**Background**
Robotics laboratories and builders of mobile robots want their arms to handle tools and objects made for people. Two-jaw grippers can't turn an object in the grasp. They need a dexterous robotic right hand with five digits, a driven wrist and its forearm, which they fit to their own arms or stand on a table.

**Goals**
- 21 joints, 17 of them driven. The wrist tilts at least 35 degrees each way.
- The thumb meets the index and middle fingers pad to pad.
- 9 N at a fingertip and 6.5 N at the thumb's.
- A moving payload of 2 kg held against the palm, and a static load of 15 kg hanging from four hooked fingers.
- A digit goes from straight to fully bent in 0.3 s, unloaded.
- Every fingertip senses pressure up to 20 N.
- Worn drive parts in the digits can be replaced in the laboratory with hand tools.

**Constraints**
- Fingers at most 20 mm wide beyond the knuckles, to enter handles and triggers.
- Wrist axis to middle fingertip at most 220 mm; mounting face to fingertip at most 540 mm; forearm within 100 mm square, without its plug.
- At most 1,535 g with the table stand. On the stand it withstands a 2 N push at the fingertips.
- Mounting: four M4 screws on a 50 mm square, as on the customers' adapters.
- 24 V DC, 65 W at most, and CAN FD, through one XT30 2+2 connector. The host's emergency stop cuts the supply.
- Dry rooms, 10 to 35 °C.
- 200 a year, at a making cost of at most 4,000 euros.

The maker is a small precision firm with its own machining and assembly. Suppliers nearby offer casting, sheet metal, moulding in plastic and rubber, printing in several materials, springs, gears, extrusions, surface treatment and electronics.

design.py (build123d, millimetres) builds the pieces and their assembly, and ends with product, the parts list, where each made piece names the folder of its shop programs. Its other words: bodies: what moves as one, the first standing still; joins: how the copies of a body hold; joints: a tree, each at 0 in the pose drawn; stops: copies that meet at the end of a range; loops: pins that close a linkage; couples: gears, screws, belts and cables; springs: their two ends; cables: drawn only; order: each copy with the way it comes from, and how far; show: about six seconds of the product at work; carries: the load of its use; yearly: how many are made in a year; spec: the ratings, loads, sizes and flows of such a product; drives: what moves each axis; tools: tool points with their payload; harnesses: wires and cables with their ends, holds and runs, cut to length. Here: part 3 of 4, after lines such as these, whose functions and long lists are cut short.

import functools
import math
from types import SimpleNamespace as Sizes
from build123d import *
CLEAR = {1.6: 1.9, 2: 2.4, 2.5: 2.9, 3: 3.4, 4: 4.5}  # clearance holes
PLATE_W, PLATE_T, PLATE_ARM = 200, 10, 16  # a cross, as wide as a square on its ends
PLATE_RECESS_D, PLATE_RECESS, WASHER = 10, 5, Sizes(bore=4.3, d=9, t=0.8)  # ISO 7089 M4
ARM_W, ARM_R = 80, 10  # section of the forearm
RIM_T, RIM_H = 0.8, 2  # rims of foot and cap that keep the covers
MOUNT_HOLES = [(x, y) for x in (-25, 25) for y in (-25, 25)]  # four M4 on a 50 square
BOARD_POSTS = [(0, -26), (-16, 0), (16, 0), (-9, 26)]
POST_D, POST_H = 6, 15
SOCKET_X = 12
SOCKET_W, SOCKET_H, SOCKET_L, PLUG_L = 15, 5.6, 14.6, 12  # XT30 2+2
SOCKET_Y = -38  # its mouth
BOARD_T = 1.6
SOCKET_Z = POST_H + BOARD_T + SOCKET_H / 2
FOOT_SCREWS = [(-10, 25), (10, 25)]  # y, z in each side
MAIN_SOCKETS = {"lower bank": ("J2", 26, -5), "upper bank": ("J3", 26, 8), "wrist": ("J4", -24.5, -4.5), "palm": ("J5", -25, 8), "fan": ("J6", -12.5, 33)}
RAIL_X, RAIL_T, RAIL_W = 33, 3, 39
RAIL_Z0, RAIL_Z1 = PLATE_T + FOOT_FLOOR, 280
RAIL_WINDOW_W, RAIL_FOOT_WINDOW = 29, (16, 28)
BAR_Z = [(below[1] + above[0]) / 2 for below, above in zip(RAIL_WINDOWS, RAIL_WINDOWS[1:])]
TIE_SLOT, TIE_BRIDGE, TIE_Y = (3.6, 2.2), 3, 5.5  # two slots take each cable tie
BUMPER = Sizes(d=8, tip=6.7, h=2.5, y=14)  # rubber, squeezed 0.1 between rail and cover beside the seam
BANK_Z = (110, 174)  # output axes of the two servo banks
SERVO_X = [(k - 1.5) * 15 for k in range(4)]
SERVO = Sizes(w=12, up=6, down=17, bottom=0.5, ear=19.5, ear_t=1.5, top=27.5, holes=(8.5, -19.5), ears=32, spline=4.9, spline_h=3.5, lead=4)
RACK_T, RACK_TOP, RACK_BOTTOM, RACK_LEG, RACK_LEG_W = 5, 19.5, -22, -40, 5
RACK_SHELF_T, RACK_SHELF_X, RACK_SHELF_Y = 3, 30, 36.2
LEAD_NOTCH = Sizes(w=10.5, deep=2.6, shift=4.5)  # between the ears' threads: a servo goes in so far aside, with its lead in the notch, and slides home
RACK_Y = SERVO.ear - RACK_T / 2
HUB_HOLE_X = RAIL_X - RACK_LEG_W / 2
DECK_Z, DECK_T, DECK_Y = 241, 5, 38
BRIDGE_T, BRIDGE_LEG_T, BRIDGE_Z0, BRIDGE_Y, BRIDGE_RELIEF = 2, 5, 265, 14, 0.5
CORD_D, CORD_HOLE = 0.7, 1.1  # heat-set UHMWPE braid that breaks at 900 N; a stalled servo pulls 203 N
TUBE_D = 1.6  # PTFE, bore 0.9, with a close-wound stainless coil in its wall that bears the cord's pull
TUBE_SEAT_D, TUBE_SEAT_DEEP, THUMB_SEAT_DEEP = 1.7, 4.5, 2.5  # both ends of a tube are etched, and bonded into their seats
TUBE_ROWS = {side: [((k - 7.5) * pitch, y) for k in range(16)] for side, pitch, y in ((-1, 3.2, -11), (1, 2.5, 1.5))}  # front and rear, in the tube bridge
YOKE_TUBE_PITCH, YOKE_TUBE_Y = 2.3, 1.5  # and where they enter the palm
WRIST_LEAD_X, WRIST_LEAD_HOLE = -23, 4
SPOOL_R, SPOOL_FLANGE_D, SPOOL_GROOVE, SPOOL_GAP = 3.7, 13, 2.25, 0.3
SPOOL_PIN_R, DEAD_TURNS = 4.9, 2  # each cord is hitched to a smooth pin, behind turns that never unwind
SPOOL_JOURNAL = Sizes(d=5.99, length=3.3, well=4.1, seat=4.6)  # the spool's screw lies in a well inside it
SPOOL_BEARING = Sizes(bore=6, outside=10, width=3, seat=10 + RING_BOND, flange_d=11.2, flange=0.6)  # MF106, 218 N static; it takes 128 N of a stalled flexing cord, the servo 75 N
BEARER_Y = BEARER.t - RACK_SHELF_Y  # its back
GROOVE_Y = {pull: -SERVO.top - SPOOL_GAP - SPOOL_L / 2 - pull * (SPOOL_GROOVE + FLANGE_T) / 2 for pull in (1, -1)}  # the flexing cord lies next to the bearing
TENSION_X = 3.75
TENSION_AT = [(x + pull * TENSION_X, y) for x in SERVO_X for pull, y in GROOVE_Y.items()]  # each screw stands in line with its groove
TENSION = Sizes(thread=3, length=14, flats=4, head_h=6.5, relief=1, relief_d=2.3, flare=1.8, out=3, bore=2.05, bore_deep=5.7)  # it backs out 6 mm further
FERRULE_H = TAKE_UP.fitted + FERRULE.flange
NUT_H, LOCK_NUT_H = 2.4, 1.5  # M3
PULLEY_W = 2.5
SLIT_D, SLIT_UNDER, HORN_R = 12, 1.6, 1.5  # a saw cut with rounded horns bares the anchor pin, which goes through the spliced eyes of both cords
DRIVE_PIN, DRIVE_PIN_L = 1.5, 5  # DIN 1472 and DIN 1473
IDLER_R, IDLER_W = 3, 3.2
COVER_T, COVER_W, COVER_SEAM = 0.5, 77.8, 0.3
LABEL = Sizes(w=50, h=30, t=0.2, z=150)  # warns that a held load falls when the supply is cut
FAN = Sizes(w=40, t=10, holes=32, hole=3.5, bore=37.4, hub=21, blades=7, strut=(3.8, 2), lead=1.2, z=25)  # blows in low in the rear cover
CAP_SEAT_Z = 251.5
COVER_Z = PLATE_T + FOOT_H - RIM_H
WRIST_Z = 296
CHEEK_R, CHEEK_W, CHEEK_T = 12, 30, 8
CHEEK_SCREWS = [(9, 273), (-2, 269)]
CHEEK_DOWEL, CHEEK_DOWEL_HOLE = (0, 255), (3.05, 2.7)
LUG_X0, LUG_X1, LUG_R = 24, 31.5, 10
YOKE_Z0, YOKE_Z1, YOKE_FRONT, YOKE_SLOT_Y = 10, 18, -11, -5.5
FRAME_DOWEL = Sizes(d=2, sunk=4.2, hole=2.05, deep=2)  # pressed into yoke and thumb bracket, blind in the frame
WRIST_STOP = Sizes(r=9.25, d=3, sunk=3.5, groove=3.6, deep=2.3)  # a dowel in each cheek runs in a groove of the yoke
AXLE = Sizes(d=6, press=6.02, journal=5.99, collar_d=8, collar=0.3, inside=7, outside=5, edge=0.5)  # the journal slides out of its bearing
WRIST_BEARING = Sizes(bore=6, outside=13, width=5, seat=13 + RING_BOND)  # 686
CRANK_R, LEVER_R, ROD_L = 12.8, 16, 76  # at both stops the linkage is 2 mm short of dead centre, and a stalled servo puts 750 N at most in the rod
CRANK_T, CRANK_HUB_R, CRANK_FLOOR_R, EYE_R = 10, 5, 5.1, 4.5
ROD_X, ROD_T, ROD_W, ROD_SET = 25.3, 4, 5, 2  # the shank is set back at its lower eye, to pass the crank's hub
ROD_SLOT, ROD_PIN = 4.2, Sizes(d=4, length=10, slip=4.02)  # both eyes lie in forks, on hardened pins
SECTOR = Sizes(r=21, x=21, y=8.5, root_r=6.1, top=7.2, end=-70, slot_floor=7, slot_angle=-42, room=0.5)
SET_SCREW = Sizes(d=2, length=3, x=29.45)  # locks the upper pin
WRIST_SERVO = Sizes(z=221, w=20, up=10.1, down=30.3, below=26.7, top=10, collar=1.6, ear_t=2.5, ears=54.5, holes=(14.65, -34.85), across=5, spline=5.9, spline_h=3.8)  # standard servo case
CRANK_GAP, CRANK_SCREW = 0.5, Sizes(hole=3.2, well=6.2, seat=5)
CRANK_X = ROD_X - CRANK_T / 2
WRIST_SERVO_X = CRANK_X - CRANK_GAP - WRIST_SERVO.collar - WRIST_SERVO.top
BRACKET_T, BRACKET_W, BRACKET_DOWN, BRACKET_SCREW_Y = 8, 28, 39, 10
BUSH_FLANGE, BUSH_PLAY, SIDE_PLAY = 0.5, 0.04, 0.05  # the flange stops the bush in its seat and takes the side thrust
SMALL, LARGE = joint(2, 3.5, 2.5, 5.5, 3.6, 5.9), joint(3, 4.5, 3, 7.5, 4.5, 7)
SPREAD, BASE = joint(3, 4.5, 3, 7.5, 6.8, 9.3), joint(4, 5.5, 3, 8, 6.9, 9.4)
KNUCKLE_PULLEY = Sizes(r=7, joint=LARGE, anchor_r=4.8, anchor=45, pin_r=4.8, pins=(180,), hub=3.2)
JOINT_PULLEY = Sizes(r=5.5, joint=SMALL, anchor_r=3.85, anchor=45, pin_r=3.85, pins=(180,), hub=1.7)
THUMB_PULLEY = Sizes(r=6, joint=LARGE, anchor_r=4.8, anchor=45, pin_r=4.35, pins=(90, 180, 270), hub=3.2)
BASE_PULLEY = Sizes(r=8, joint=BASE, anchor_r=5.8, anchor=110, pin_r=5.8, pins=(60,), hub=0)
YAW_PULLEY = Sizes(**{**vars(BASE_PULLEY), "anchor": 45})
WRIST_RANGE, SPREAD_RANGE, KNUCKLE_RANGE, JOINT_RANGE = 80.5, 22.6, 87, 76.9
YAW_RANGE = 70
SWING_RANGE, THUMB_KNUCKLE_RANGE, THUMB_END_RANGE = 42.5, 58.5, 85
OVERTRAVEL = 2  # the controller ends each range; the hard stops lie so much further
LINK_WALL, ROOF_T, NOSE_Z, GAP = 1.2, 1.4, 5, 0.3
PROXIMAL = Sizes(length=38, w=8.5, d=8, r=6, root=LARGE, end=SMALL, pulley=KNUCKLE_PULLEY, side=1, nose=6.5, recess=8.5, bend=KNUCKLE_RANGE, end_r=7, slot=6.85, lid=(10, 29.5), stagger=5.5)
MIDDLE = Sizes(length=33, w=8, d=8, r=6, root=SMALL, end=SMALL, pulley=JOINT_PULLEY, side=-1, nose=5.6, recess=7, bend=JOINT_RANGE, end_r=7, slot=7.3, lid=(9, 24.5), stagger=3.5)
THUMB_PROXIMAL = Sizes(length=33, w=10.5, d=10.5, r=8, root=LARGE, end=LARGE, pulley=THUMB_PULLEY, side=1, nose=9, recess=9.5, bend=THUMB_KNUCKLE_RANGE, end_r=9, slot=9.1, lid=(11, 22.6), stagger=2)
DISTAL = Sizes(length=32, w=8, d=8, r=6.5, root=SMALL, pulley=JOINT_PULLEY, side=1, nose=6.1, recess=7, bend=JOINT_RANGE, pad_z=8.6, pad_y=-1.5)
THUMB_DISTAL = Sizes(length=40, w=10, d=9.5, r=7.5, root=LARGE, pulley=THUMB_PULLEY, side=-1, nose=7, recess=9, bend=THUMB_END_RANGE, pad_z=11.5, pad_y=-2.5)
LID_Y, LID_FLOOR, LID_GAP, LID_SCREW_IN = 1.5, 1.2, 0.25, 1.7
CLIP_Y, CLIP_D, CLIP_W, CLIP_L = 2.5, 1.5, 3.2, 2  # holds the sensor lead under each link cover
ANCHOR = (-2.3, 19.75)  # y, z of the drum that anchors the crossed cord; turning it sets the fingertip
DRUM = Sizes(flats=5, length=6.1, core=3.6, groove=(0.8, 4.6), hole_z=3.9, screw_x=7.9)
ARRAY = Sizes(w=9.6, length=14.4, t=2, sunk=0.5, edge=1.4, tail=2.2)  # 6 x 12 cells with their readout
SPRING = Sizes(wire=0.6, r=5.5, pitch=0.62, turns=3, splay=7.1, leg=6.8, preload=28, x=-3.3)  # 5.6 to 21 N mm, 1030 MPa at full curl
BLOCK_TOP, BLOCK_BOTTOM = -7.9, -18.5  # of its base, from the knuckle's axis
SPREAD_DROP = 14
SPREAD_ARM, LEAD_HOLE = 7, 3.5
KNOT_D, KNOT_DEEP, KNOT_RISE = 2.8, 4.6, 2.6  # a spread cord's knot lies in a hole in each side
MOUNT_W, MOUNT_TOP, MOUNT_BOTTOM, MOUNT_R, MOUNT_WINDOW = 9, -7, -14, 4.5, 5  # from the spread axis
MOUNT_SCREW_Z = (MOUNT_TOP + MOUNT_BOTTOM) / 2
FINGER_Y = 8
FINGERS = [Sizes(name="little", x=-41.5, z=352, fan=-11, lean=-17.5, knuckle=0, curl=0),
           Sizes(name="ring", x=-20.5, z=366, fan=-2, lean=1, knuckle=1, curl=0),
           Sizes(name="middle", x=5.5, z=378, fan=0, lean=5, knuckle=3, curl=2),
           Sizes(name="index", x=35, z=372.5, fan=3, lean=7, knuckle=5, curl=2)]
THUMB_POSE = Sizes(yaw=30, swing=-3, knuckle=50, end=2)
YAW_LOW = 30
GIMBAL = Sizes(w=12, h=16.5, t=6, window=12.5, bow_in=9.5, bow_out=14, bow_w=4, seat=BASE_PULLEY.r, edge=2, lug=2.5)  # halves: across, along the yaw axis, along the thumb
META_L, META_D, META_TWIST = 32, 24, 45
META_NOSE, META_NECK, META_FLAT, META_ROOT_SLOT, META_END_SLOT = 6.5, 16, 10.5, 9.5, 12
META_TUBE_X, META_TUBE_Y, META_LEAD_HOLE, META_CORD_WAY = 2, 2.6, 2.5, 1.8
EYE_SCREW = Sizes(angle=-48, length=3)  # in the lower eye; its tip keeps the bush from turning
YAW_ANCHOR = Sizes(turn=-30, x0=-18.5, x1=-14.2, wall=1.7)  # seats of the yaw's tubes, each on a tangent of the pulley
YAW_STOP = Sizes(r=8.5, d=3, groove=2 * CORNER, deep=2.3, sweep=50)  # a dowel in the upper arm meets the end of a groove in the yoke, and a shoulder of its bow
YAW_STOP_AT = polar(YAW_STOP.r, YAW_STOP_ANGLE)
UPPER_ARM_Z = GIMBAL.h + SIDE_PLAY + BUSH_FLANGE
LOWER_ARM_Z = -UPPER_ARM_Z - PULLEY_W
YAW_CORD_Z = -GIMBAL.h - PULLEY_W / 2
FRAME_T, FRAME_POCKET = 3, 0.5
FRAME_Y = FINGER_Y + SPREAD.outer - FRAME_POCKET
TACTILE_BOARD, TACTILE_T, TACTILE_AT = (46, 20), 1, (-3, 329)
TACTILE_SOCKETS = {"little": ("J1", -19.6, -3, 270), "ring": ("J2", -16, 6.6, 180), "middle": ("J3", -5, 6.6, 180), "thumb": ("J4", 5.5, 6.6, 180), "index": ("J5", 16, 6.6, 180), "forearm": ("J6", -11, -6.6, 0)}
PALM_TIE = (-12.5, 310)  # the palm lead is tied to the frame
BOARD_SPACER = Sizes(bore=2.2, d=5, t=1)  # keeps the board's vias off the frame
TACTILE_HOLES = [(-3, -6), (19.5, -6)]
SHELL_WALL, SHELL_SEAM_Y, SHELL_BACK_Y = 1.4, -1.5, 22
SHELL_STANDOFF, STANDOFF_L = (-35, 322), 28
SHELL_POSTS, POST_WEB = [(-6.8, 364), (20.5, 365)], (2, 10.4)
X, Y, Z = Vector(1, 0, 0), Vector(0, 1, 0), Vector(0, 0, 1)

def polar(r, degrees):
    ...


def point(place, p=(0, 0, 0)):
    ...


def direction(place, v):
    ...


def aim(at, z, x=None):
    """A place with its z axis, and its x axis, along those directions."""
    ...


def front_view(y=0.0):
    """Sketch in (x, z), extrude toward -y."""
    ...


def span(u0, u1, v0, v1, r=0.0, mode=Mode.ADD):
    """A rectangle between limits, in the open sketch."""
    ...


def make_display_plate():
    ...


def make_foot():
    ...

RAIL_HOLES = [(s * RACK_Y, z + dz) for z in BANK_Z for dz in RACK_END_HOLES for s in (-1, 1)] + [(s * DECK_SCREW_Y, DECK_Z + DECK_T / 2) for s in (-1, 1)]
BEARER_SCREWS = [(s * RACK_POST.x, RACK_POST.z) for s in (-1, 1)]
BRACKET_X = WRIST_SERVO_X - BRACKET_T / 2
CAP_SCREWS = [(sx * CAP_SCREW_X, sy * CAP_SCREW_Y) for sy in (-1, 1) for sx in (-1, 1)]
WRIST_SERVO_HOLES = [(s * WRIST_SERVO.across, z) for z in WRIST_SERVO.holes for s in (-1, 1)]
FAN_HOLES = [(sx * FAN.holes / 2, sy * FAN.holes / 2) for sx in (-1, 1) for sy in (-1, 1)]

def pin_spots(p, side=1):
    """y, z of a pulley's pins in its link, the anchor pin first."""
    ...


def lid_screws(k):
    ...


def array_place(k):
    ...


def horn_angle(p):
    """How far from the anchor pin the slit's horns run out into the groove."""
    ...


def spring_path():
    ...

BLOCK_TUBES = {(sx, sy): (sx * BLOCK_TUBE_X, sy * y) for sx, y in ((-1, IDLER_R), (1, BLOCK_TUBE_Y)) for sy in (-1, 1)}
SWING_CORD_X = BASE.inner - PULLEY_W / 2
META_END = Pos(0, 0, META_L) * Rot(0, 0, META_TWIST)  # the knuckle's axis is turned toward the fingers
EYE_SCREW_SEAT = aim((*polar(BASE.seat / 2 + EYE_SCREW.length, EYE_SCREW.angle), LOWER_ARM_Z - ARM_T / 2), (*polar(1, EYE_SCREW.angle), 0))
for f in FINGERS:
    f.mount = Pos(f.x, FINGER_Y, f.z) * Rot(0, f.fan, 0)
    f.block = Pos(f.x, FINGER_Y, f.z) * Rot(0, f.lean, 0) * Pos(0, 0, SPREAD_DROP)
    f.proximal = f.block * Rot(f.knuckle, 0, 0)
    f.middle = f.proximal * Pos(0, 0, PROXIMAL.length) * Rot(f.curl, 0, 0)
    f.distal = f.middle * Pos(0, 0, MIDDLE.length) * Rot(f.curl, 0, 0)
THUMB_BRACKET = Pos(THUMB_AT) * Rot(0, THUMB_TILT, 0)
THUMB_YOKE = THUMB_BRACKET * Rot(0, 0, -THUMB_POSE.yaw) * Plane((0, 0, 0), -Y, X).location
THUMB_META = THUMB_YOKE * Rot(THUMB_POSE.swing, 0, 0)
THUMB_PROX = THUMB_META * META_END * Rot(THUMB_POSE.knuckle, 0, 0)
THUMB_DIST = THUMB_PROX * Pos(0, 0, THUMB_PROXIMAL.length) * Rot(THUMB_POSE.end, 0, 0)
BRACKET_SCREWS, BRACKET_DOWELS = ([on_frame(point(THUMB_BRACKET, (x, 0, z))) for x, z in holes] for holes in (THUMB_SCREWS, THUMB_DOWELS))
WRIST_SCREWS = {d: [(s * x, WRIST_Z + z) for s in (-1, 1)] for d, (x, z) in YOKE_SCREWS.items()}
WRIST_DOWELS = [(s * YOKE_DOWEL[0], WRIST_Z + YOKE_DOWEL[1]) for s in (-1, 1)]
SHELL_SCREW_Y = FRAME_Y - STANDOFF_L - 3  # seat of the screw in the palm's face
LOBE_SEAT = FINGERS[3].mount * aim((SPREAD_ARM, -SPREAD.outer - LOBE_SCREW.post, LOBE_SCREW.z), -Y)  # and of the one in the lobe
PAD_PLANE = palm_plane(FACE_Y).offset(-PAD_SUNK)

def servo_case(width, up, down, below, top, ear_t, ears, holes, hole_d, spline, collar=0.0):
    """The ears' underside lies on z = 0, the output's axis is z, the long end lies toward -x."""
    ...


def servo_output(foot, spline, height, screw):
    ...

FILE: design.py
def make_digit_servo_case():
    s = SERVO
    return servo_case(s.w, s.up, s.down, s.ear - s.bottom, s.top - s.ear, s.ear_t, s.ears, [(x, 0) for x in s.holes], 2.2, s.spline)


def make_digit_servo_output():
    return servo_output(SERVO.top - SERVO.ear, SERVO.spline, SERVO.spline_h, 2)


def make_wrist_servo_case():
    s = WRIST_SERVO
    return servo_case(s.w, s.up, s.down, s.below, s.top, s.ear_t, s.ears, [(z, y) for y, z in WRIST_SERVO_HOLES], CLEAR[3], s.spline, s.collar)


def make_wrist_servo_output():
    return servo_output(WRIST_SERVO.top + WRIST_SERVO.collar, WRIST_SERVO.spline, WRIST_SERVO.spline_h, 3)


ARRAY_TAIL_Z = 6


def make_tactile_array():
    with BuildPart() as array:
        with BuildSketch(front_view()):
            span(-ARRAY.w / 2, ARRAY.w / 2, 0, ARRAY.length, 1)
        extrude(amount=ARRAY.t)
        with BuildSketch(front_view()):  # potted outlet of its lead
            span(-ARRAY.tail / 2, ARRAY.tail / 2, ARRAY_TAIL_Z, ARRAY_TAIL_Z + 3)
        extrude(amount=-ARRAY.tail)
    return array.part


def make_warning_label():
    with BuildPart() as label:
        with BuildSketch():
            RectangleRounded(LABEL.w, LABEL.h, 2)
        extrude(amount=LABEL.t)
    return label.part


def make_socket():
    with BuildPart() as socket:
        with BuildSketch():
            RectangleRounded(SOCKET_W, SOCKET_H, 1)
        extrude(amount=-SOCKET_L)
        with BuildSketch():
            RectangleRounded(SOCKET_W - 1.4, SOCKET_H - 1.4, 0.5)
        extrude(amount=-6, mode=Mode.SUBTRACT)
    return socket.part


def make_plug():
    with BuildPart() as plug:
        with BuildSketch():
            RectangleRounded(SOCKET_W, SOCKET_H, 1.5)
        extrude(amount=PLUG_L)
        chamfer(plug.faces().sort_by(Axis.Z)[-1].edges(), 0.6)
        with BuildSketch():
            RectangleRounded(SOCKET_W - 1.36, SOCKET_H - 1.36, 0.5)
        extrude(amount=-5.8)
    return plug.part


# ======================================================================== assembly
places, levers, bodies, joins, joints, stops, couples, drives, springs, cables, order = {}, {}, {"forearm": []}, [], [], [], [], [], [], [], []


def copy(piece, body, place):
    places.setdefault(piece, []).append(place)
    bodies.setdefault(body, []).append(name := f"{piece}-{len(places[piece])}")
    return name


def put(steps, names, way, travel=25):
    steps.append({"put": names, "from": list(way), "travel": travel})


def fit(steps, piece, body, place, way, travel=25, join=None):
    """Places a copy, and lists its step: it comes in from that way of its own frame."""
    put(steps, [name := copy(piece, body, place)], direction(place, way), travel)
    if join:
        joins.append([name, *join])
    return name


def fit_all(steps, piece, body, spots, travel=15):
    """The same for screws and pins that come in side by side along their z."""
    put(steps, names := [copy(piece, body, place) for place in spots], direction(spots[0], Z), travel)
    return names


def group(steps, name, inner, way, travel=40):
    steps.append({"group": name, "steps": inner})
    put(steps, ["@" + name], way, travel)


BUSHES = {2: "Joint bush", 3: "Knuckle bush", 4: "Thumb bush"}


def bush(steps, j, place, housing, body):
    """Presses a bush in up to its flange, from the +z of its place."""
    fit(steps, BUSHES[j.pin], body, place, Z, 5, (housing, "press"))


def hinge(name, on, moves, place, axis, low=None, travel=None, lever=None):
    """lever: the radius at which a servo's cords pull."""
    joints.append({"name": name, "type": "hinge", "on": on, "moves": moves, "at": list(point(place)), "axis": list(direction(place, axis)), **({} if low is None else {"range": [low, low + travel]})})
    if lever:
        levers[name] = Sizes(gain=lever / SPOOL_R, to_middle=(low + travel / 2) * lever / SPOOL_R)


def bend(name, child, angle, travel, lever=None, past=None):
    """A digit's hinge, posed at that angle, with the stop that keeps it from bending backward. past: the knuckle whose idler turns its spool too."""
    hinge(name, child.parent, child.body, child.place, X, -angle, travel, lever)
    if past:
        levers[name].to_middle += levers[past].to_middle / levers[past].gain * IDLER_R / SPOOL_R
    stops.append({"joint": name, "at": -angle - OVERTRAVEL, "between": [child.name, child.fork]})


def cord_x(j, side=1):
    return side * (j.inner - PULLEY_W / 2)


def pin_pulley(steps, body, holder, drum, spots, anchor="Anchor screw", join=None):
    """The drive pins, grooved all along, hold the pulley on; the anchor goes smooth end first through the eyes of the joint's cords."""
    joins.extend([pin, part, "press"] for pin in fit_all(steps, "Drive pin", body, spots[1:], 8) for part in (holder, drum))
    fit(steps, anchor, body, spots[0], Z, 8, join)


def phalanx(piece, pulley_piece, k, place, body, parent):
    """A link with its pinned pulley and its two bushes."""
    steps = []
    name = fit(steps, piece, body, place, Z)
    drum = copy(pulley_piece, body, place * aim((k.side * k.root.inner, 0, 0), -k.side * X, (0, *polar(1, k.pulley.anchor))))
    put(steps, [drum], direction(place, -Z))
    pin_pulley(steps, body, name, drum, [place * aim((k.side * (k.root.inner - PULLEY_W), y, z), k.side * X) for y, z in pin_spots(k.pulley, k.side)])
    for s in (-1, 1):
        bush(steps, k.root, place * aim((s * k.root.outer, 0, 0), s * X), name, body)
    return Sizes(name=name, steps=steps, body=body, parent=parent, place=place)


def pin_on(steps, child, fork, piece, length):
    """Draws a link's cords through the one before it, sets it into that one's fork, and presses the hinge pin in; it slides through the bushes."""
    group(steps, child.body, child.steps, direction(child.place, Z), 30)
    child.pin = fit(steps, piece, child.parent, child.place * aim((-length / 2, 0, 0), X), Z, length + 4, (fork, "press"))
    child.fork = fork


def close_link(steps, piece, k, child):
    cover = fit(steps, piece, child.body, child.place, Y, 15)
    fit_all(steps, "Cap screw M1.6x4", child.body, [child.place * aim((x, LID_Y + LID_FLOOR, z), Y) for x, z in lid_screws(k)])
    return cover


def pad_tip(tip, piece, k):
    tip.array = fit(tip.steps, "Tactile array", tip.body, tip.place * array_place(k), -Y, 10, (tip.name, "glue"))
    fit(tip.steps, piece, tip.body, tip.place, -Y, 10, (tip.name, "snap"))


def knuckle_idler(child):
    fit(child.steps, "Knuckle idler", child.parent, child.place * aim((SIDE_PLAY - LARGE.inner, 0, 0), X, Z), -X)


def frame_dowels(steps, holder, spots):
    pins = fit_all(steps, "Dowel 2x6", "palm", [aim((x, FRAME_Y - FRAME_DOWEL.sunk, z), Y) for x, z in spots], 8)
    joins.extend([pin, holder, "press"] for pin in pins)


# ---- Palm frame
WRIST = Pos(0, 0, WRIST_Z)
FRAME_BACK = FRAME_Y + FRAME_T
TACTILE = aim((TACTILE_AT[0], FRAME_Y - BOARD_SPACER.t, TACTILE_AT[1]), -Y, X)
hand, steps = [], []
frame = fit(hand, "Palm frame", "palm", Location(), Z)
wrist_yoke = fit(steps, "Wrist yoke", "palm", WRIST, Z)
for s in (-1, 1):
    fit(steps, "Wrist axle", "palm", WRIST * aim((s * LUG_X1, 0, 0), s * X), Z, 12, (wrist_yoke, "press"))
    fit(steps, "Axle shim", "palm", WRIST * aim((s * (LUG_X1 + AXLE.collar), 0, 0), s * X), Z, 12)
frame_dowels(steps, wrist_yoke, WRIST_DOWELS)
group(hand, "wrist yoke", steps, -Y)
for screw, holes in zip(("Countersunk screw M3x10", "Countersunk screw M2.5x8"), WRIST_SCREWS.values()):
    fit_all(hand, screw, "palm", [aim((x, FRAME_BACK, z), Y) for x, z in holes])
fit_all(hand, "Board spacer", "palm", [TACTILE * Pos(x, y, -BOARD_SPACER.t) for x, y in TACTILE_HOLES])
tactile_board = fit(hand, "Tactile board", "palm", TACTILE, Z)
fit_all(hand, "Cap screw M2x5", "palm", [TACTILE * Pos(x, y, TACTILE_T) for x, y in TACTILE_HOLES])

# ---- Fingers
for f in FINGERS:
    block, first, second, third = f.bodies = [f"{f.name} {part}" for part in ("knuckle block", "proximal phalanx", "middle phalanx", "fingertip")]
    steps = []
    mount = fit(steps, "Finger mount", "palm", f.mount, Z)
    for s in (-1, 1):
        bush(steps, SPREAD, f.mount * aim((0, s * SPREAD.inner, 0), -s * Y), mount, "palm")
    knuckle = fit(steps, "Knuckle block", block, f.block, Z)
    for s in (-1, 1):
        fit(steps, "Dowel 3x6", block, f.block * aim((0, s * (SPREAD.outer - 6 - SIDE_PLAY), -SPREAD_DROP), s * Y), Z, 10, (knuckle, "press"))
    proximal = phalanx("Finger proximal link", "Knuckle pulley", PROXIMAL, f.proximal, first, block)
    fit(proximal.steps, "Anchor drum", first, f.proximal * aim((LARGE.inner, *ANCHOR), -X, Z), Y, 20)
    fit(proximal.steps, "Countersunk screw M2x6", first, f.proximal * aim((DRUM.screw_x, *ANCHOR), X), Z, 10)
    knuckle_idler(proximal)
    middle = phalanx("Finger middle link", "Joint pulley", MIDDLE, f.middle, second, first)
    fit(middle.steps, "Joint idler", first, f.middle * aim((SMALL.inner - SIDE_PLAY, 0, 0), -X, Z), -X)
    tip = f.tip = phalanx("Finger distal link", "Joint pulley", DISTAL, f.distal, third, second)
    pad_tip(tip, "Finger pad", DISTAL)
    coil, end = [], f.middle * Pos(0, 0, MIDDLE.length)
    spring_place = end * Rot(SPRING.splay, 0, 0) * aim((SPRING.x, 0, 0), X, Y)
    fit(coil, "Spring arbor", second, end * aim((SIDE_PLAY - SMALL.inner, 0, 0), X), Z)
    spring = fit(coil, "Return spring", second, spring_place, -Z, 6)
    group(tip.steps, f.name + " spring", coil, direction(f.distal, -Z), 20)
    legs = sorted((point(spring_place, spring_path() @ t) for t in (0, 1)), key=lambda p: p.Z)
    springs.append({"copy": spring, "from": [second, list(legs[0])], "to": [third, list(legs[1])]})
    pin_on(steps, proximal, knuckle, "Hinge pin 3x20", 20)
    pin_on(steps, middle, proximal.name, "Hinge pin 2x16", 16)
    pin_on(steps, tip, middle.name, "Hinge pin 2x16", 16)
    # The crossed cord is wound onto its drum until the straight fingertip just leaves its stop, and the drum's screw is tightened. Then the links are closed.
    f.covers = [close_link(steps, "Proximal cover", PROXIMAL, proximal), close_link(steps, "Middle cover", MIDDLE, middle)]
    group(hand, f.name + " finger", steps, -Y)
    fit_all(hand, "Countersunk screw M2x6", "palm", [f.mount * aim((s * SPREAD_ARM, FRAME_BACK - FINGER_Y, MOUNT_SCREW_Z), Y) for s in (-1, 1)])
    hinge(f.name + " spread", "palm", block, f.mount, Y, f.fan - f.lean - SPREAD_RANGE / 2, SPREAD_RANGE, SPREAD_ARM)
    bend(f.name + " knuckle", proximal, f.knuckle, KNUCKLE_RANGE, KNUCKLE_PULLEY.r)
    bend(f.name + " middle joint", middle, f.curl, JOINT_RANGE, JOINT_PULLEY.r, f.name + " knuckle")
    bend(f.name + " end joint", tip, f.curl, JOINT_RANGE)
    couples.append({"follows": f.name + " end joint", "drive": f.name + " middle joint", "ratio": 1, "cable": True})

# ---- Thumb
steps, gimbal = [], []
thumb_bracket = fit(steps, "Thumb bracket", "palm", THUMB_BRACKET, Z)
frame_dowels(steps, thumb_bracket, BRACKET_DOWELS)
for z, way in ((UPPER_ARM_Z, -Z), (LOWER_ARM_Z, Z)):
    bush(steps, BASE, THUMB_BRACKET * aim((0, 0, z), way), thumb_bracket, "palm")
fit(steps, "Cap screw M1.6x3", "palm", THUMB_BRACKET * EYE_SCREW_SEAT, Z, 8)
thumb_yoke = fit(gimbal, "Thumb yoke", "thumb yoke", THUMB_YOKE, Z)
YAW_LINK = THUMB_YOKE * aim((0, -YAW_CORD_Z, 0), Z, Y)
yaw_pulley = fit(gimbal, "Thumb base pulley", "thumb yoke", YAW_LINK * aim((PULLEY_W / 2, 0, 0), -X, (0, *polar(1, YAW_PULLEY.anchor))), -Z)
pin_pulley(gimbal, "thumb yoke", thumb_yoke, yaw_pulley, [YAW_LINK * aim((PULLEY_W / 2, y, z), -X) for y, z in pin_spots(YAW_PULLEY)], "Anchor pin", (thumb_yoke, "press"))
group(steps, "thumb yoke", gimbal, direction(THUMB_BRACKET, (1, -1, 0)).normalized())

for s, length in ((-1, 8), (1, 10)):
    fit(steps, f"Dowel 4x{length}", "thumb yoke", THUMB_YOKE * aim((0, s * GIMBAL.window, 0), s * Y), Z, 14, (thumb_yoke, "press"))
yaw_stop = fit(steps, "Dowel 3x6", "palm", THUMB_BRACKET * Pos(*YAW_STOP_AT, GIMBAL.h - YAW_STOP.deep + GAP), Z, 10, (thumb_bracket, "press"))  # level with the upper yaw pin
meta = phalanx("Thumb metacarpal", "Thumb base pulley", Sizes(root=BASE, pulley=BASE_PULLEY, side=1), THUMB_META, "thumb metacarpal", "thumb yoke")
proximal = phalanx("Thumb proximal link", "Thumb pulley", THUMB_PROXIMAL, THUMB_PROX, "thumb proximal phalanx", meta.body)
knuckle_idler(proximal)
tip = thumb_tip = phalanx("Thumb distal link", "Thumb pulley", THUMB_DISTAL, THUMB_DIST, "thumb tip", proximal.body)
pad_tip(tip, "Thumb pad", THUMB_DISTAL)
pin_on(steps, meta, thumb_yoke, "Hinge pin 4x24", 24)
pin_on(steps, proximal, meta.name, "Hinge pin 3x20", 20)
pin_on(steps, tip, proximal.name, "Hinge pin 3x20", 20)
thumb_cover = close_link(steps, "Thumb cover", THUMB_PROXIMAL, proximal)
group(hand, "thumb", steps, -Y)
fit_all(hand, "Countersunk screw M2.5x8", "palm", [aim((x, FRAME_BACK, z), Y) for x, z in BRACKET_SCREWS])
hinge("thumb yaw", "palm", "thumb yoke", THUMB_YOKE, Y, YAW_LOW - THUMB_POSE.yaw, YAW_RANGE, YAW_PULLEY.r)
stops.extend({"joint": "thumb yaw", "at": YAW_LOW - THUMB_POSE.yaw + turn, "between": [thumb_yoke, yaw_stop]} for turn in (-OVERTRAVEL, YAW_RANGE + OVERTRAVEL))
hinge("thumb swing", "thumb yoke", meta.body, THUMB_META, X, -SWING_RANGE / 2 - THUMB_POSE.swing, SWING_RANGE, BASE_PULLEY.r)
bend("thumb knuckle", proximal, THUMB_POSE.knuckle, THUMB_KNUCKLE_RANGE, THUMB_PULLEY.r)
bend("thumb end joint", tip, THUMB_POSE.end, THUMB_END_RANGE, THUMB_PULLEY.r, "thumb knuckle")


def mount_cheek(piece, s):
    """The bearing is bonded into the cheek alone: with its two screws out, the cheek slides off axle and dowel."""
    steps, inner = [], ARM_W / 2 - CHEEK_T
    cheek = fit(steps, piece, "forearm", Location(), Z)
    fit(steps, "Dowel 3x6", "forearm", WRIST * aim((s * (inner + WRIST_STOP.sunk), 0, WRIST_STOP.r), -s * X), Z, 10, (cheek, "press"))
    seat = WRIST * aim((s * (inner + WRIST_BEARING.width), 0, 0), -s * X)
    put(steps, rings := [copy("Wrist bearing outer ring", "forearm", seat), copy("Wrist bearing inner ring", "palm", seat)], -s * X, 10)
    joins.append([rings[0], cheek, "glue"])
    fit(order, "Dowel 3x6", "forearm", aim((s * (RAIL_X - 0.5), *CHEEK_DOWEL), s * X), Z, 10, (rails[s], "press"))
    group(order, piece.lower(), steps, s * X, 20)
    fit_all(order, "Button screw M4x12", "forearm", [aim((s * ARM_W / 2, y, z), s * X) for y, z in CHEEK_SCREWS])


def mount_bearer(name, rack):
    """It slides onto four spools and is pushed up against the shelf; the servos, which float in their ears' holes, are tightened after it."""
    steps = []
    bearer = fit(steps, "Spool bearer", "forearm", rack.place, Y)
    for axis in rack.axes:
        seat = servos[axis].place * aim((0, BEARER_Y + SPOOL_BEARING.flange, 0), -Y)
        put(steps, rings := [copy("Spool bearing outer ring", "forearm", seat), copy("Spool bearing inner ring", axis + " spool", seat)], -rack.side * Y, 6)
        joins.append([rings[0], bearer, "glue"])
    group(order, name, steps, rack.side * Y, 10)
    fit_all(order, "Cap screw M1.6x4", "forearm", [rack.place * aim((x, -RACK_SHELF_Y, z), -Y) for x, z in BEARER_SCREWS])


def mount_rail(name, s):
    steps = []
    rails[s] = fit(steps, "Rail", "forearm", Pos(s * (RAIL_X + RAIL_T / 2) - RAIL_T / 2, 0, 0), X)
    nuts = fit_all(steps, "Clinch nut M4", "forearm", [aim((s * RAIL_X, y, PLATE_T + z), -s * X) for y, z in FOOT_SCREWS])
    bumpers = fit_all(steps, "Bumper", "forearm", [aim((s * (RAIL_X + RAIL_T), y, BAR_Z[1]), -s * X) for y in (-BUMPER.y, BUMPER.y)])
    joins.extend([name, rails[s], join] for names, join in ((nuts, "press"), (bumpers, "glue")) for name in names)
    group(chassis, name, steps, s * X, 25)


# ---- Forearm frame with its two servo banks
# Here and in the hand, fixing screws in metal go in with low-strength thread locker, which is not listed as a join
chassis, servos, rails = [], {}, {}
mount_rail("left rail", -1)
# What each servo pulls, by side (front, back) and place from left to right: lower bank, upper bank
PULLS = {-1: [("thumb yaw", "thumb swing"), ("thumb knuckle", "thumb end joint"), ("middle spread", "index spread"), ("index middle joint", "index knuckle")],
         1: [("little spread", "little middle joint"), ("little knuckle", "ring spread"), ("ring knuckle", "ring middle joint"), ("middle middle joint", "middle knuckle")]}
hubs, racks = [], []
for level, z in enumerate(BANK_Z):
    bank = []
    hubs.append(fit(bank, "Hub board", "forearm", Pos(0, 0, z + RACK_LEG - BOARD_T), Z))
    for side in (-1, 1):
        steps, rack = [], Pos(0, 0, z) * Rot(0, 0, 90 + 90 * side)
        fit(steps, "Servo rack", "forearm", rack, Z)
        ways_in = []
        for k, x in enumerate(SERVO_X):
            axis, seat = PULLS[side][k][level], rack * aim((-side * x, -SERVO.ear, 0), -Y, Z)
            output = seat * Rot(0, 0, levers[axis].to_middle)  # the spool's pin is lowest in the middle of its travel, and turns 93 degrees at most from there; at 101 it would meet a cord
            unit = [copy("Digit servo case", "forearm", seat), copy("Digit servo output", axis + " spool", output)]
            ways_in.append({"put": unit, "path": [[math.copysign(LEAD_NOTCH.shift, -x), 0, 0], [0, side * 35, 0]]})
            servos[axis] = Sizes(unit=unit, place=rack * Pos(-side * x, 0, 0), spool=output * Pos(0, 0, SERVO.top - SERVO.ear + SPOOL_GAP), level=level, side=side, k=k)
        left, second, last, right = ways_in
        steps += [left, right, second, {**last, "aside": {name: [-LEAD_NOTCH.shift / 2, 0, 0] for name in second["put"]}}]
        fit_all(steps, "Cap screw M2x5", "forearm", [rack * aim((x, -SERVO.ear - SERVO.ear_t, dz), -Y) for x in SERVO_X for dz in SERVO.holes])
        for axis in (pair[level] for pair in PULLS[side]):
            pinned, body, place = [], axis + " spool", servos[axis].spool
            spool = fit(pinned, "Spool", body, place, Z)
            fit(pinned, "Dowel 1.5x6", body, place * Pos(-SPOOL_PIN_R, 0, 0), Z, 10, (spool, "press"))
            group(steps, body, pinned, side * Y, 10)
            fit(steps, "Cap screw M2x5", body, place * Pos(0, 0, SPOOL_JOURNAL.seat), Z, 12)
            hinge(axis + " servo", "forearm", body, place, -Z)
        # The lock nuts lie over and under the shelf by turns, which leaves a spanner room at each
        nuts = [rack * Pos(x, y, RACK_TOP - k % 2 * (RACK_SHELF_T + LOCK_NUT_H)) * Rot(0, 0, 90) for k, (x, y) in enumerate(TENSION_AT)]
        put(steps, [copy("Lock nut M3", "forearm", place) for place in nuts], side * Y, 10)
        fit_all(steps, "Tension screw", "forearm", [rack * Pos(x, y, RACK_TOP + TENSION.out) for x, y in TENSION_AT])
        racks.append(Sizes(place=rack, side=side, axes=[pair[level] for pair in PULLS[side]]))
        group(bank, f"rack {2 * level + (side > 0) + 1}", steps, Z)
    fit_all(bank, "Cap screw M2x5", "forearm", [aim((sx * HUB_HOLE_X, sy * RACK_Y, z + RACK_LEG - BOARD_T), -Z) for sx in (-1, 1) for sy in (-1, 1)])
    group(chassis, f"servo bank {level + 1}", bank, X)

steps, WRIST_DRIVE = [], aim((WRIST_SERVO_X, 0, WRIST_SERVO.z), X, Z)
LEVER_EYE = Vector(LEVER_R, WRIST_Z - WRIST_SERVO.z)  # from the servo's axis, with the wrist straight
CRANK_LEAN = math.degrees(math.atan2(LEVER_EYE.Y, LEVER_EYE.X) - math.acos((CRANK_R ** 2 + LEVER_EYE.length ** 2 - ROD_L ** 2) / (2 * CRANK_R * LEVER_EYE.length)))
ROD_SLANT = math.degrees(math.asin((LEVER_R - polar(CRANK_R, CRANK_LEAN)[0]) / ROD_L))
CRANK = aim((CRANK_X, 0, WRIST_SERVO.z), X, Y) * Rot(0, 0, CRANK_LEAN)
ROD = CRANK * Pos(CRANK_R, 0, (CRANK_T - ROD_T) / 2) * Rot(0, 0, -CRANK_LEAN - ROD_SLANT)
fit(steps, "Servo bracket", "forearm", Pos(WRIST_SERVO_X, 0, WRIST_SERVO.z), Z)
put(steps, wrist_servo := [copy("Wrist servo case", "forearm", WRIST_DRIVE), copy("Wrist servo output", "wrist crank", WRIST_DRIVE * Rot(0, 0, CRANK_LEAN - 90))], X, 40)
fit_all(steps, "Cap screw M3x10", "forearm", [WRIST_DRIVE * Pos(z, y, WRIST_SERVO.ear_t) for y, z in WRIST_SERVO_HOLES])
rod, linkage = [], []
pushrod = fit(rod, "Pushrod", "pushrod", ROD, Z)
joins.extend([name, pushrod, "press"] for name in fit_all(rod, "Rod bush", "pushrod", [ROD * Pos(0, y, 0) for y in (0, ROD_L)]))
crank = fit(linkage, "Wrist crank", "wrist crank", CRANK, Z)
group(linkage, "pushrod", rod, Y, 20)
fit(linkage, "Dowel 4x10", "wrist crank", CRANK * Pos(CRANK_R, 0, 0), -Z, 12, (crank, "press"))
group(steps, "crank and rod", linkage, X, 15)
fit(steps, "Button screw M3x6", "wrist crank", CRANK * Pos(0, 0, CRANK_SCREW.seat), Z)
deck = fit(steps, "Deck", "forearm", Pos(0, 0, DECK_Z), Z, 65)
fit_all(steps, "Cap screw M3x10", "forearm", [Pos(BRACKET_X, s * BRACKET_SCREW_Y, DECK_Z + DECK_T) for s in (-1, 1)])
group(chassis, "wrist drive", steps, X)
mount_rail("right rail", 1)
for s in (-1, 1):
    fit_all(chassis, "Button screw M2.5x8", "forearm", [aim((s * (RAIL_X + RAIL_T), y, z), s * X) for y, z in RAIL_HOLES])

# ---- Foot, and the whole
FOOT, MAIN = Pos(0, 0, PLATE_T), Pos(0, 0, PLATE_T + POST_H)
SOCKET = aim((SOCKET_X, SOCKET_Y, PLATE_T + SOCKET_Z), -Y, X)
steps = []
fit(order, "Foot", "forearm", FOOT, Z)
fit(order, "Display plate", "forearm", Location(), -Z)
fit_all(order, "Washer M4", "forearm", [aim((x, y, PLATE_RECESS), -Z) for x, y in MOUNT_HOLES])
fit_all(order, "Button screw M4x12", "forearm", [aim((x, y, PLATE_RECESS - WASHER.t), -Z) for x, y in MOUNT_HOLES], 20)
main_board = fit(steps, "Main board", "forearm", MAIN, Z)
socket = fit(steps, "Supply socket", "forearm", SOCKET, Y, 10, (main_board, "solder"))
group(order, "main board", steps, Z)
fit_all(order, "Button screw M2.5x6", "forearm", [MAIN * Pos(x, y, BOARD_T) for x, y in BOARD_POSTS], 30)
group(order, "chassis", chassis, Z, 45)
for s in (-1, 1):
    fit_all(order, "Countersunk screw M4x10", "forearm", [FOOT * aim((s * ARM_W / 2, y, z), s * X) for y, z in FOOT_SCREWS])
steps = []
bridge = fit(steps, "Tube bridge", "forearm", Location(), Z)
fit(steps, "Grommet", "forearm", Pos(WRIST_LEAD_X, 0, RAIL_Z1 - BRIDGE_T), Z, 8, (bridge, "snap"))
group(order, "tube bridge", steps, -Y, 45)
group(order, "hand", hand, Z, 60)
mount_cheek("Left cheek", -1)
mount_cheek("Right cheek", 1)
fit(order, "Dowel 4x10", "palm", WRIST * aim(((SECTOR.x + LUG_X1 - ROD_PIN.length) / 2, LEVER_R, 0), X), Z, 22)
last_screw = fit(order, "Set screw M2x3", "palm", WRIST * aim((SET_SCREW.x, LEVER_R + ROD_PIN.d / 2 + SET_SCREW.length, 0), Y), Z, 12)
# Each digit brings its cords with it. Here they are drawn through their tubes and hitched to the spools; with the bearers on they are tensioned to 10 N, which seats the ferrules,
# and the hand is run in. Cables take no step of their own
for k, rack in enumerate(racks, 1):
    for piece in ("Take-up spring", "Tube ferrule"):
        fit_all(order, piece, "forearm", [rack.place * Pos(x, y, RACK_TOP + TENSION.out + TENSION.head_h) for x, y in TENSION_AT], 8)
    mount_bearer(f"spool bearer {k}", rack)
x, z = SHELL_STANDOFF
fit(order, "Back shell", "palm", Location(), Y, 35)
fit(order, "Shell standoff", "palm", aim((x, FRAME_Y, z), -Y), Z, 35)
fit(order, "Button screw M2.5x10", "palm", aim((x, SHELL_BACK_Y, z), Y), Z)
palm_shell = fit(order, "Palm shell", "palm", Location(), -Y, 45)
fit(order, "Button screw M2.5x8", "palm", aim((x, SHELL_SCREW_Y, z), -Y), Z)
fit(order, "Cap screw M2x16", "palm", LOBE_SEAT, Z)
fit_all(order, "Tapping screw 2.2x13", "palm", [aim((x, SHELL_BACK_Y, z), Y) for x, z in SHELL_POSTS])
fit(order, "Palm pad", "palm", PAD_PLANE.location, Z, 10, (palm_shell, "snap"))
steps, FAN_PLACE = [], aim((0, COVER_W / 2 - COVER_T - FAN.t, COVER_Z + FAN.z), Y, -X)
fit(steps, "Rear cover", "forearm", Pos(0, 0, COVER_Z) * Rot(0, 0, 180), Z)
put(steps, fan := [copy("Fan frame", "forearm", FAN_PLACE), copy("Fan rotor", "fan rotor", FAN_PLACE)], -Y, 45)
fit_all(steps, "Button screw M3x14", "forearm", [FAN_PLACE * Pos(x, y, FAN.t + COVER_T) for x, y in FAN_HOLES], 20)
fit_all(steps, "Nut M3", "forearm", [FAN_PLACE * aim((x, y, 0), -Z) for x, y in FAN_HOLES])
order.append({"group": "rear cover", "steps": steps})
for side, cover in ((1, "@rear cover"), (-1, copy("Front cover", "forearm", Pos(0, 0, COVER_Z)))):
    order.append({"put": [cover], "path": [[0, 0, RIM_H + 0.5], [0, side * 45, 0]]})
fit(order, "Cap half", "forearm", Location(), -Y, 35)
fit(order, "Rear cap half", "forearm", Location(), Y, 35)
fit_all(order, "Cap screw M3x10", "forearm", [Pos(x, y, CAP_SEAT_Z) for x, y in CAP_SCREWS], 35)
fit(order, "Warning label", "forearm", aim((0, -COVER_W / 2, LABEL.z), -Y, X), Z, 15, ("Front cover-1", "glue"))
plug = fit(order, "Supply plug", "forearm", SOCKET, Z, 15, (socket, "press"))  # its sprung contacts hold it, and a hand pulls it out

hinge("wrist", "forearm", "palm", WRIST, X, -WRIST_RANGE / 2, WRIST_RANGE)
hinge("wrist servo", "forearm", "wrist crank", CRANK, Z)
hinge("pushrod", "wrist crank", "pushrod", ROD, Z)
hinge("fan", "forearm", "fan rotor", FAN_PLACE, Z)
joints.sort(key=lambda j: j["on"] != "forearm")


# ======================================================================== tendons
SERVO_STALL, SERVO_RATED, TUBE_EFFICIENCY = 0.75, 0.25, 0.75  # N m; the tubes lose a quarter
WRIST_STALL, WRIST_RATED = 4.9, 1.6
EYE_CORD_R = (DRIVE_PIN + CORD_D) / 2
PAST_BANK = Sizes(x=6.2, y=37.2, z=(-8, 30))  # the lower bank's tubes pass before the upper one's bearer, between its bearings


def via(body, place, p, way=Z):
    return [body, list(point(place, p)), list(direction(place, way).normalized())]


def wrap(body, place, r, x, angles, turn):
    """Points on a wheel about the x of that place; the angles run from +y (the back) over +z."""
    return [via(body, place, (x, *polar(r, a)), (0, *polar(1, a + 90 * turn))) for a in angles]


def onto_pulley(parent, fork, child, link_place, p, x, side, lead_in=0):
    """A cord comes up at the back (side 1) or the front (-1) of a pulley, runs over a horn into the slit, and ends in an eye on the anchor pin."""
    leaves = p.anchor - side * horn_angle(p)
    horn, pin = link_place * Pos(0, *polar(p.r - CORD_D / 2 - HORN_R, leaves)), link_place * Pos(0, *polar(p.pin_r, p.anchor))
    return [via(parent, fork * Rot(-side * lead_in, 0, 0), (x, side * p.r, -2 - side)), *wrap(child, link_place, p.r, x, [leaves] * (leaves > 0), side),
            *wrap(child, horn, HORN_R + CORD_D / 2, x, [p.anchor - side * 22], side),
            *wrap(child, pin, EYE_CORD_R, x + side * CORD_D / 2, [p.anchor + side * turn for turn in (-15, 90, 195)], side)]


def past_idler(parent, fork, child, link_place, side):
    """The back cord lies on the idler; the front one takes a full turn, so that it can't lift off."""
    x = SIDE_PLAY - LARGE.inner + IDLER_W / 2
    if side > 0:
        return wrap(parent, fork, IDLER_R, x + CORD_D, [-5], 1) + wrap(child, link_place, IDLER_R, x + CORD_D, [2], 1)
    return (wrap(parent, fork, IDLER_R, x - CORD_D, [180, 90], -1) + wrap(parent, fork, IDLER_R, x - CORD_D / 2, [0], -1)
            + wrap(parent, fork, IDLER_R, x, [-88], -1) + wrap(child, link_place, IDLER_R, x, [-180], -1))


def tendon(axis, speed, ends):
    """One drive. ends: for the cord that pulls the joint forward, then for the other: its tube's way in the hand, and the bare cord's after it."""
    s, here = servos[axis], Location()
    for pull, (tube, bare) in zip((1, -1), ends):
        drum = s.place * Pos(0, GROOVE_Y[pull], 0) * Rot(0, 0, -90 * pull)
        start = pull * levers[axis].to_middle - 90 - 360 * DEAD_TURNS
        wound = wrap(axis + " spool", drum, SPOOL_R, -CORD_D, [start], 1)
        for angle in range(120 * math.ceil(start / 120 + 0.2), 1, 120):
            wound += wrap(axis + " spool" if angle < -120 else "forearm", drum, SPOOL_R, CORD_D * (1 - 2 * angle / start), [angle], 1)
        screw = s.place * Pos(pull * TENSION_X, GROOVE_Y[pull], RACK_TOP + TENSION.out)
        nth = 4 * s.k + 2 * (pull * s.side < 0) + s.level
        column, row = TUBE_ROWS[s.side][nth]
        way = [via("forearm", screw, (0, 0, z)) for z in (TENSION.head_h + FERRULE_H - TUBE_SEAT_DEEP, TENSION.head_h + FERRULE_H + 1)]
        if s.level == 0:  # outside the upper bank
            way += [via("forearm", s.place, (pull * PAST_BANK.x, -PAST_BANK.y, BANK_Z[1] - BANK_Z[0] + z)) for z in PAST_BANK.z]
        way += [via("forearm", here, (column, s.side * (22 - 2 * s.level), DECK_Z + DECK_T / 2), (0, (row - s.side * 22) / 27, 1)),
                *[via("forearm", here, (column, row, z)) for z in (RAIL_Z1 - BRIDGE_T - 1, RAIL_Z1 + 1)],
                via("palm", WRIST, ((nth - 7.5) * YOKE_TUBE_PITCH, s.side * YOKE_TUBE_Y, YOKE_Z0))]
        if nth > 8:  # round the thumb's bracket, in four layers
            way.append(via("palm", WRIST, (nth - 10, 2 * (s.side + s.level) + 2, 30), (0, 0.2, 1)))
        way += tube
        cables.append({"d": TUBE_D, "finish": "white plastic", "through": way})  # coil-reinforced PTFE tube
        cables.append({"d": CORD_D, "finish": "white plastic", "through": wound + [via("forearm", screw, (0, 0, -TENSION.length))] + way + bare})  # UHMWPE cord
    gain = levers[axis].gain
    # A cord that passes a knuckle's idler also turns its servo by IDLER_R / SPOOL_R of that knuckle's angle; a couple takes one drive only
    couples.append({"follows": axis + " servo", "drive": axis, "ratio": gain, "cable": True})
    drives.append({"joint": axis, "by": s.unit, "rated": round(SERVO_RATED * gain * TUBE_EFFICIENCY, 2), "peak": round(SERVO_STALL * gain * TUBE_EFFICIENCY, 2), "speed": speed})


def seated(body, place, x, y, z, wall, seat=TUBE_SEAT_DEEP):
    """A tube ends in a seat whose mouth is at z; its cord leaves that wall's far side."""
    return [via(body, place, (x, y, z - 0.5)), via(body, place, (x, y, z + seat))], [via(body, place, (x, y, z + wall))]


def cord_end(before, seat, after):
    return before + seat[0], seat[1] + after


for f in FINGERS:
    block, first, second, third = f.bodies
    pip, dip = f.proximal * Pos(0, 0, PROXIMAL.length), f.middle * Pos(0, 0, MIDDLE.length)
    past_standoff = [via("palm", Location(), (SHELL_STANDOFF[0] + 5, 4, SHELL_STANDOFF[1] + 3), (-1, 0.2, 0.7))] * (f.name == "little")

    def behind_thumb(x, y):
        return [via("palm", Location(), (18 + 0.4 * x, 9 + 0.4 * y, 345 - 0.5 * x), (1, 0, 0.7))] * (f.name == "index")

    def through_block(sx, sy, after):
        x, y = BLOCK_TUBES[sx, sy]
        return cord_end([*behind_thumb(x, y), via("palm", f.mount, (0.8 * x, 0.6 * y, MOUNT_BOTTOM), (0, 0.3 * sy, 1))], seated(block, f.block, x, y, BLOCK_BOTTOM, BLOCK_TOP - BLOCK_BOTTOM), after)
    tendon(f.name + " spread", 248.5, [cord_end(past_standoff * (s < 0) + behind_thumb(s * SPREAD_ARM, 0), seated("palm", f.mount, s * SPREAD_ARM, 0, MOUNT_BOTTOM, MOUNT_TOP - MOUNT_BOTTOM),
                                                [via(block, f.block, (s * SPREAD_ARM, 0, z)) for z in (-SPREAD_DROP, KNOT_RISE - SPREAD_DROP)]) for s in (1, -1)])
    tendon(f.name + " knuckle", 389.3, [through_block(1, s, onto_pulley(block, f.block, first, f.proximal, KNUCKLE_PULLEY, cord_x(LARGE), s, 19)) for s in (-1, 1)])
    tendon(f.name + " middle joint", 401, [through_block(-1, s, past_idler(block, f.block, first, f.proximal, s)
                                                         + onto_pulley(first, pip, second, f.middle, JOINT_PULLEY, cord_x(SMALL, -1), s)) for s in (-1, 1)])
    drives[-1]["with"] = f.name + " knuckle"
    # The crossed cord: from the anchor drum, behind the middle joint's idler, onto the front of the end joint's pulley
    x, crossing = cord_x(SMALL), math.degrees(math.asin(2 * JOINT_PULLEY.r / MIDDLE.length))
    cables.append({"d": CORD_D, "finish": "white plastic", "through": wrap(first, f.proximal * Pos(0, *ANCHOR), (DRUM.core + CORD_D) / 2, x, [72, 162, 252, 342], 1)
                   + wrap(first, pip, JOINT_PULLEY.r, x, [-18, 10], 1) + wrap(second, f.middle, JOINT_PULLEY.r, x, [crossing], 1)
                   + onto_pulley(second, dip, third, f.distal, JOINT_PULLEY, x, -1, crossing)})

YAW_FORK = THUMB_BRACKET * Rot(0, 0, YAW_ANCHOR.turn) * aim((0, 0, YAW_CORD_Z), X, -Z)
tendon("thumb yaw", 218.7, [cord_end([via("palm", YAW_FORK, (2.5, s * (YAW_PULLEY.r - 1.5) - 1.5, YAW_ANCHOR.x0 - 11), (-0.5, 0.5, 1))],
                                     seated("palm", YAW_FORK, 0, s * YAW_PULLEY.r, YAW_ANCHOR.x0, YAW_ANCHOR.x1 - YAW_ANCHOR.x0, THUMB_SEAT_DEEP),
                                     onto_pulley("palm", YAW_FORK, "thumb yoke", YAW_LINK, YAW_PULLEY, 0, s)) for s in (-1, 1)])
tendon("thumb swing", 282.4, [cord_end([via("palm", Location(), (2, -3, 342 - 5 * s), (1, -0.2, 0.5))],
                                       seated("thumb yoke", THUMB_YOKE, SWING_CORD_X, s * GIMBAL.seat, -GIMBAL.bow_out, GIMBAL.bow_out - GIMBAL.bow_in, THUMB_SEAT_DEEP),
                                       onto_pulley("thumb yoke", THUMB_YOKE, meta.body, THUMB_META, BASE_PULLEY, SWING_CORD_X, s)) for s in (-1, 1)])
THUMB_MCP, THUMB_IP = THUMB_META * META_END, THUMB_PROX * Pos(0, 0, THUMB_PROXIMAL.length)
YOKE_LANES = {(1, 1): (-0.4, 3.4), (1, -1): (2, -3.2), (-1, 1): (-3.2, 3.2), (-1, -1): (0, -3.6)}  # where four tubes pass the swing's pin


def through_yoke(sx, sy, after):
    x, y = YOKE_LANES[sx, sy]
    before = [via("palm", Location(), (5, 1.5 - 0.6 * x, 339 - 0.8 * y), (1, 0, 0.9)), via("thumb yoke", THUMB_YOKE, (x, y, -GIMBAL.bow_in)), via(meta.body, THUMB_META, (x, y, 0))]
    return cord_end(before, seated(meta.body, THUMB_MCP, sx * META_TUBE_X, sy * META_TUBE_Y, META_ROOT_SLOT - META_L, META_L - META_END_SLOT - META_ROOT_SLOT, THUMB_SEAT_DEEP), after)


tendon("thumb knuckle", 450, [through_yoke(1, s, onto_pulley(meta.body, THUMB_MCP, proximal.body, THUMB_PROX, THUMB_PULLEY, cord_x(LARGE), s, 17)) for s in (-1, 1)])
tendon("thumb end joint", 447, [through_yoke(-1, s, past_idler(meta.body, THUMB_MCP, proximal.body, THUMB_PROX, s)
                                             + onto_pulley(proximal.body, THUMB_IP, tip.body, THUMB_DIST, THUMB_PULLEY, cord_x(LARGE, -1), s)) for s in (-1, 1)])
drives[-1]["with"] = "thumb knuckle"
drives.append({"joint": "wrist", "by": wrist_servo, "rated": round(WRIST_RATED * LEVER_R / CRANK_R, 1), "peak": round(WRIST_STALL * LEVER_R / CRANK_R, 1), "speed": 268.4})  # least in the middle of the range

# ======================================================================== wiring
harnesses = []
BUS_LANE_X = RAIL_X - 2  # between servos and rail
LEAD_COLOURS = ("black", "red", "yellow", "white")


def on_main(name):
    return {"board": main_board, "ref": MAIN_SOCKETS[name][0], "keyed": "by a label"}


def conductors(nets, size, amps):
    return [[net, f"a.{k}", f"b.{k}", f"{size} {colour}", amps if k < 3 else 0.01] for k, (net, colour) in enumerate(zip(nets, LEAD_COLOURS), 1)]


def rail_ties(side, y, bars):
    return {f"tie {k + 1}": {"tie": rails[side], "at": [side * BUS_LANE_X, y, BAR_Z[k]], "along": [0, 0, 1]} for k in bars}


def lead(name, after, a, b, holds, run, wires, **cover):
    harnesses.append({"name": name, "after": after, "ends": {"a": a, "b": b}, "holds": holds, "runs": [{"via": ["a", *run, "b"], **cover}], "wires": wires})


def spots(place, *points):
    return [list(point(place, p)) for p in points]


def clip(cover, place, k):
    return {"by": cover, "after": cover, "at": list(point(place, (0, CLIP_Y, sum(k.lid) / 2))), "along": list(direction(place, Z))}


def fingertip_lead(name, digit, tip, k, holds, run, bus):
    """Laid in the open links once they are pinned together, clipped by their covers, and plugged when the digit is on the frame."""
    place = tip.place
    tail = {"on": tip.array, "by": "lead", "at": list(point(place * array_place(k), (0, ARRAY.tail / 2, ARRAY_TAIL_Z))), "out": list(direction(place, -Z)), "row": list(direction(place, X)), "pitch": 0.65}
    lead(name.capitalize() + " fingertip lead", tip.pin, {"board": tactile_board, "ref": TACTILE_SOCKETS[name][0], "keyed": "by its length", "fitted_in_place": True, "after": digit}, tail, holds, run,
         conductors(("GND", "+3V3", f"SDA{bus}", f"SCL{bus}"), "AWG32 flex", 0.01))


for axis, s in servos.items():
    outlet = {"on": s.unit[0], "by": "lead", "at": list(point(s.place, (0, -SERVO.lead, -SERVO.down))), "out": [0, 0, -1], "row": [-s.side, 0, 0]}
    nth = s.k + 1 + 4 * (s.side > 0)
    lead(axis.capitalize() + " servo lead", f"@rack {2 * s.level + (s.side > 0) + 1}", {"board": hubs[s.level], "ref": f"J{nth}"}, outlet, {}, [24],
         conductors(("GND", f"SERVO{nth}", "BUS"), "AWG26 silicone", 0.35))
lead("Lower bank trunk", "@chassis", on_main("lower bank"), {"board": hubs[0], "ref": "J9", "keyed": "by a label"}, {}, [32, [20, -10, 47]], conductors(("GND", "BANK_A>+24V", "BUS_A>BUS"), "AWG22 silicone", 1.6))
lead("Upper bank trunk", "@chassis", on_main("upper bank"), {"board": hubs[1], "ref": "J9", "keyed": "by a label"}, rail_ties(1, TIE_Y, [0]), [57, [BUS_LANE_X - 1, 7, BANK_Z[0] + RACK_LEG], "tie 1", 43, [RAIL_X, -3, BANK_Z[0]]],
     conductors(("GND", "BANK_B>+24V", "BUS_B>BUS"), "AWG22 silicone", 1.6))
outlet = {"on": wrist_servo[0], "by": "lead", "at": list(point(WRIST_DRIVE, (-WRIST_SERVO.down, 0, 3 - WRIST_SERVO.below))), "out": [0, 0, -1], "row": [0, 1, 0]}

lead("Wrist servo lead", "@chassis", on_main("wrist"), outlet, rail_ties(-1, -TIE_Y, [0, 1]), [57, [1 - BUS_LANE_X, -5, BANK_Z[0] + RACK_LEG], "tie 1", 61, "tie 2", 55, [-BUS_LANE_X, -3, BANK_Z[1] + SERVO.up]],
     conductors(("GND", "WRIST", "BUS_A"), "AWG22 silicone", 1.4))
holds = {**rail_ties(-1, TIE_Y, [0, 1, 2]), "tie 4": {"tie": rails[-1], "at": [1 - RAIL_X, (RAIL_W + RAIL_WINDOW_W) / 4, WRIST_SERVO.z], "along": [0, 0, 1]},
         "palm": {"tie": frame, "at": [PALM_TIE[0], FRAME_Y - 1, PALM_TIE[1]], "along": [0, 0, 1]}}
lead("Palm lead", last_screw, on_main("palm"), {"board": tactile_board, "ref": TACTILE_SOCKETS["forearm"][0], "fitted_in_place": True}, holds,
     [60, [1 - BUS_LANE_X, 5, BANK_Z[0] + RACK_LEG], "tie 1", 61, "tie 2", 53, "tie 3", 29, "tie 4", 110, [WRIST_LEAD_X, 3, DECK_Z], [WRIST_LEAD_X, 0, RAIL_Z1], [-18, 3, WRIST_Z], "palm", 8],
     conductors(("GND", "+3V3_PALM>+3V3", "FROM_PALM", "TO_PALM"), "AWG30 flex", 0.06))
outlet = {"on": fan[0], "by": "lead", "at": list(point(FAN_PLACE, (0, -FAN.w / 2, FAN.lead / 2))), "out": [0, 0, -1], "row": [1, 0, 0]}
lead("Fan lead", "Palm pad-1", on_main("fan"), outlet, {}, [70, [12, 22, 43], [0, 12, 45]], conductors(("GND", "FAN"), "AWG26", 0.08))  # plugged before the cover goes on
PAST_HUB, PAST_IDLER = (0.3, 3.6, 0), (0, 3.6, 0)  # a lead passes behind each pulley's hub
for f, bus, length in zip(FINGERS, (1, 1, 1, 2), (79, 68, 81, 84)):
    fingertip_lead(f.name, f"@{f.name} finger", f.tip, DISTAL, {"clip 1": clip(f.covers[0], f.proximal, PROXIMAL), "clip 2": clip(f.covers[1], f.middle, MIDDLE)},
                   [length, *spots(f.mount, (0, 0, MOUNT_BOTTOM)), *spots(f.block, (0, 0, BLOCK_BOTTOM), (0, 0.8, BLOCK_TOP), PAST_HUB), "clip 1", 40, *spots(f.middle, PAST_IDLER), "clip 2", 37, *spots(f.distal, PAST_HUB)], bus)
fingertip_lead("thumb", "@thumb", thumb_tip, THUMB_DISTAL, {"clip": clip(thumb_cover, THUMB_PROX, THUMB_PROXIMAL)},
               [105, *spots(THUMB_YOKE, (-3, -3, -GIMBAL.bow_in)), *spots(THUMB_META, (-2.5, -3.2, 0), (0, 0, META_ROOT_SLOT), (0, 0, META_L - META_END_SLOT)), *spots(THUMB_PROX, PAST_HUB), "clip", 44, *spots(THUMB_DIST, (1, 5, 0))], 2)
harnesses.append({"name": "Supply lead", "after": plug,
                  "ends": {"a": {"on": socket, "drawn": plug, "by": "XT30 4", "at": list(point(SOCKET, (0, 0, PLUG_L))), "out": [0, -1, 0], "row": [1, 0, 0], "pitch": 3.3}, "b": {"by": "open", "at": [88, -58, PLATE_T + 15], "out": [-1, 0, 0]}},
                  "runs": [["a", 90, [SOCKET_X + 15, -68, 28], "b"]],
                  "wires": [["CANL", "a.1", "b.1", "AWG22 silicone black", 0.05], ["CANH", "a.2", "b.2", "AWG22 silicone grey", 0.05], ["GND", "a.3", "b.3", "AWG22 silicone black", 2.7], ["VIN", "a.4", "b.4", "AWG22 silicone brown", 2.7]]})


# ======================================================================== pieces
SCREWS = {"Cap screw M1.6x3": ("ISO4762", 1.6, EYE_SCREW.length), "Cap screw M1.6x4": ("ISO4762", 1.6, 4), "Cap screw M2x5": ("ISO4762", 2, 5), "Cap screw M2x16": ("ISO4762", 2, 16), "Cap screw M3x10": ("ISO4762", 3, 10),
          "Button screw M2.5x6": ("ISO7380", 2.5, 6), "Button screw M2.5x8": ("ISO7380", 2.5, 8), "Button screw M2.5x10": ("ISO7380", 2.5, 10), "Button screw M3x6": ("ISO7380", 3, 6),
          "Button screw M3x14": ("ISO7380", 3, 14), "Button screw M4x12": ("ISO7380", 4, 12), "Countersunk screw M2x6": ("ISO10642", 2, 6), "Countersunk screw M2.5x8": ("ISO10642", 2.5, 8),
          "Countersunk screw M3x10": ("ISO10642", 3, 10), "Countersunk screw M4x10": ("ISO10642", 4, 10), "Tapping screw 2.2x13": ("TAPPING", 2.2, 13)}
DOWELS = {"Hinge pin 2x16": (2, 16), "Hinge pin 3x20": (3, 20), "Hinge pin 4x24": (4, 24), "Dowel 1.5x6": (1.5, 6), "Dowel 2x6": (2, 6), "Dowel 3x6": (3, 6), "Dowel 4x8": (4, 8), "Dowel 4x10": (4, 10)}
BRIGHT = ["Cap screw M1.6x3", "Cap screw M2x16", *(name for name in SCREWS if name.startswith("Button"))]


def copies(piece, shape):
    return [place * shape for place in places[piece]]


if __name__ == "__main__":
    assembly = Compound(children=[
        *copies("Display plate", make_display_plate()),  # Display plate
        *copies("Foot", make_foot()),  # Foot
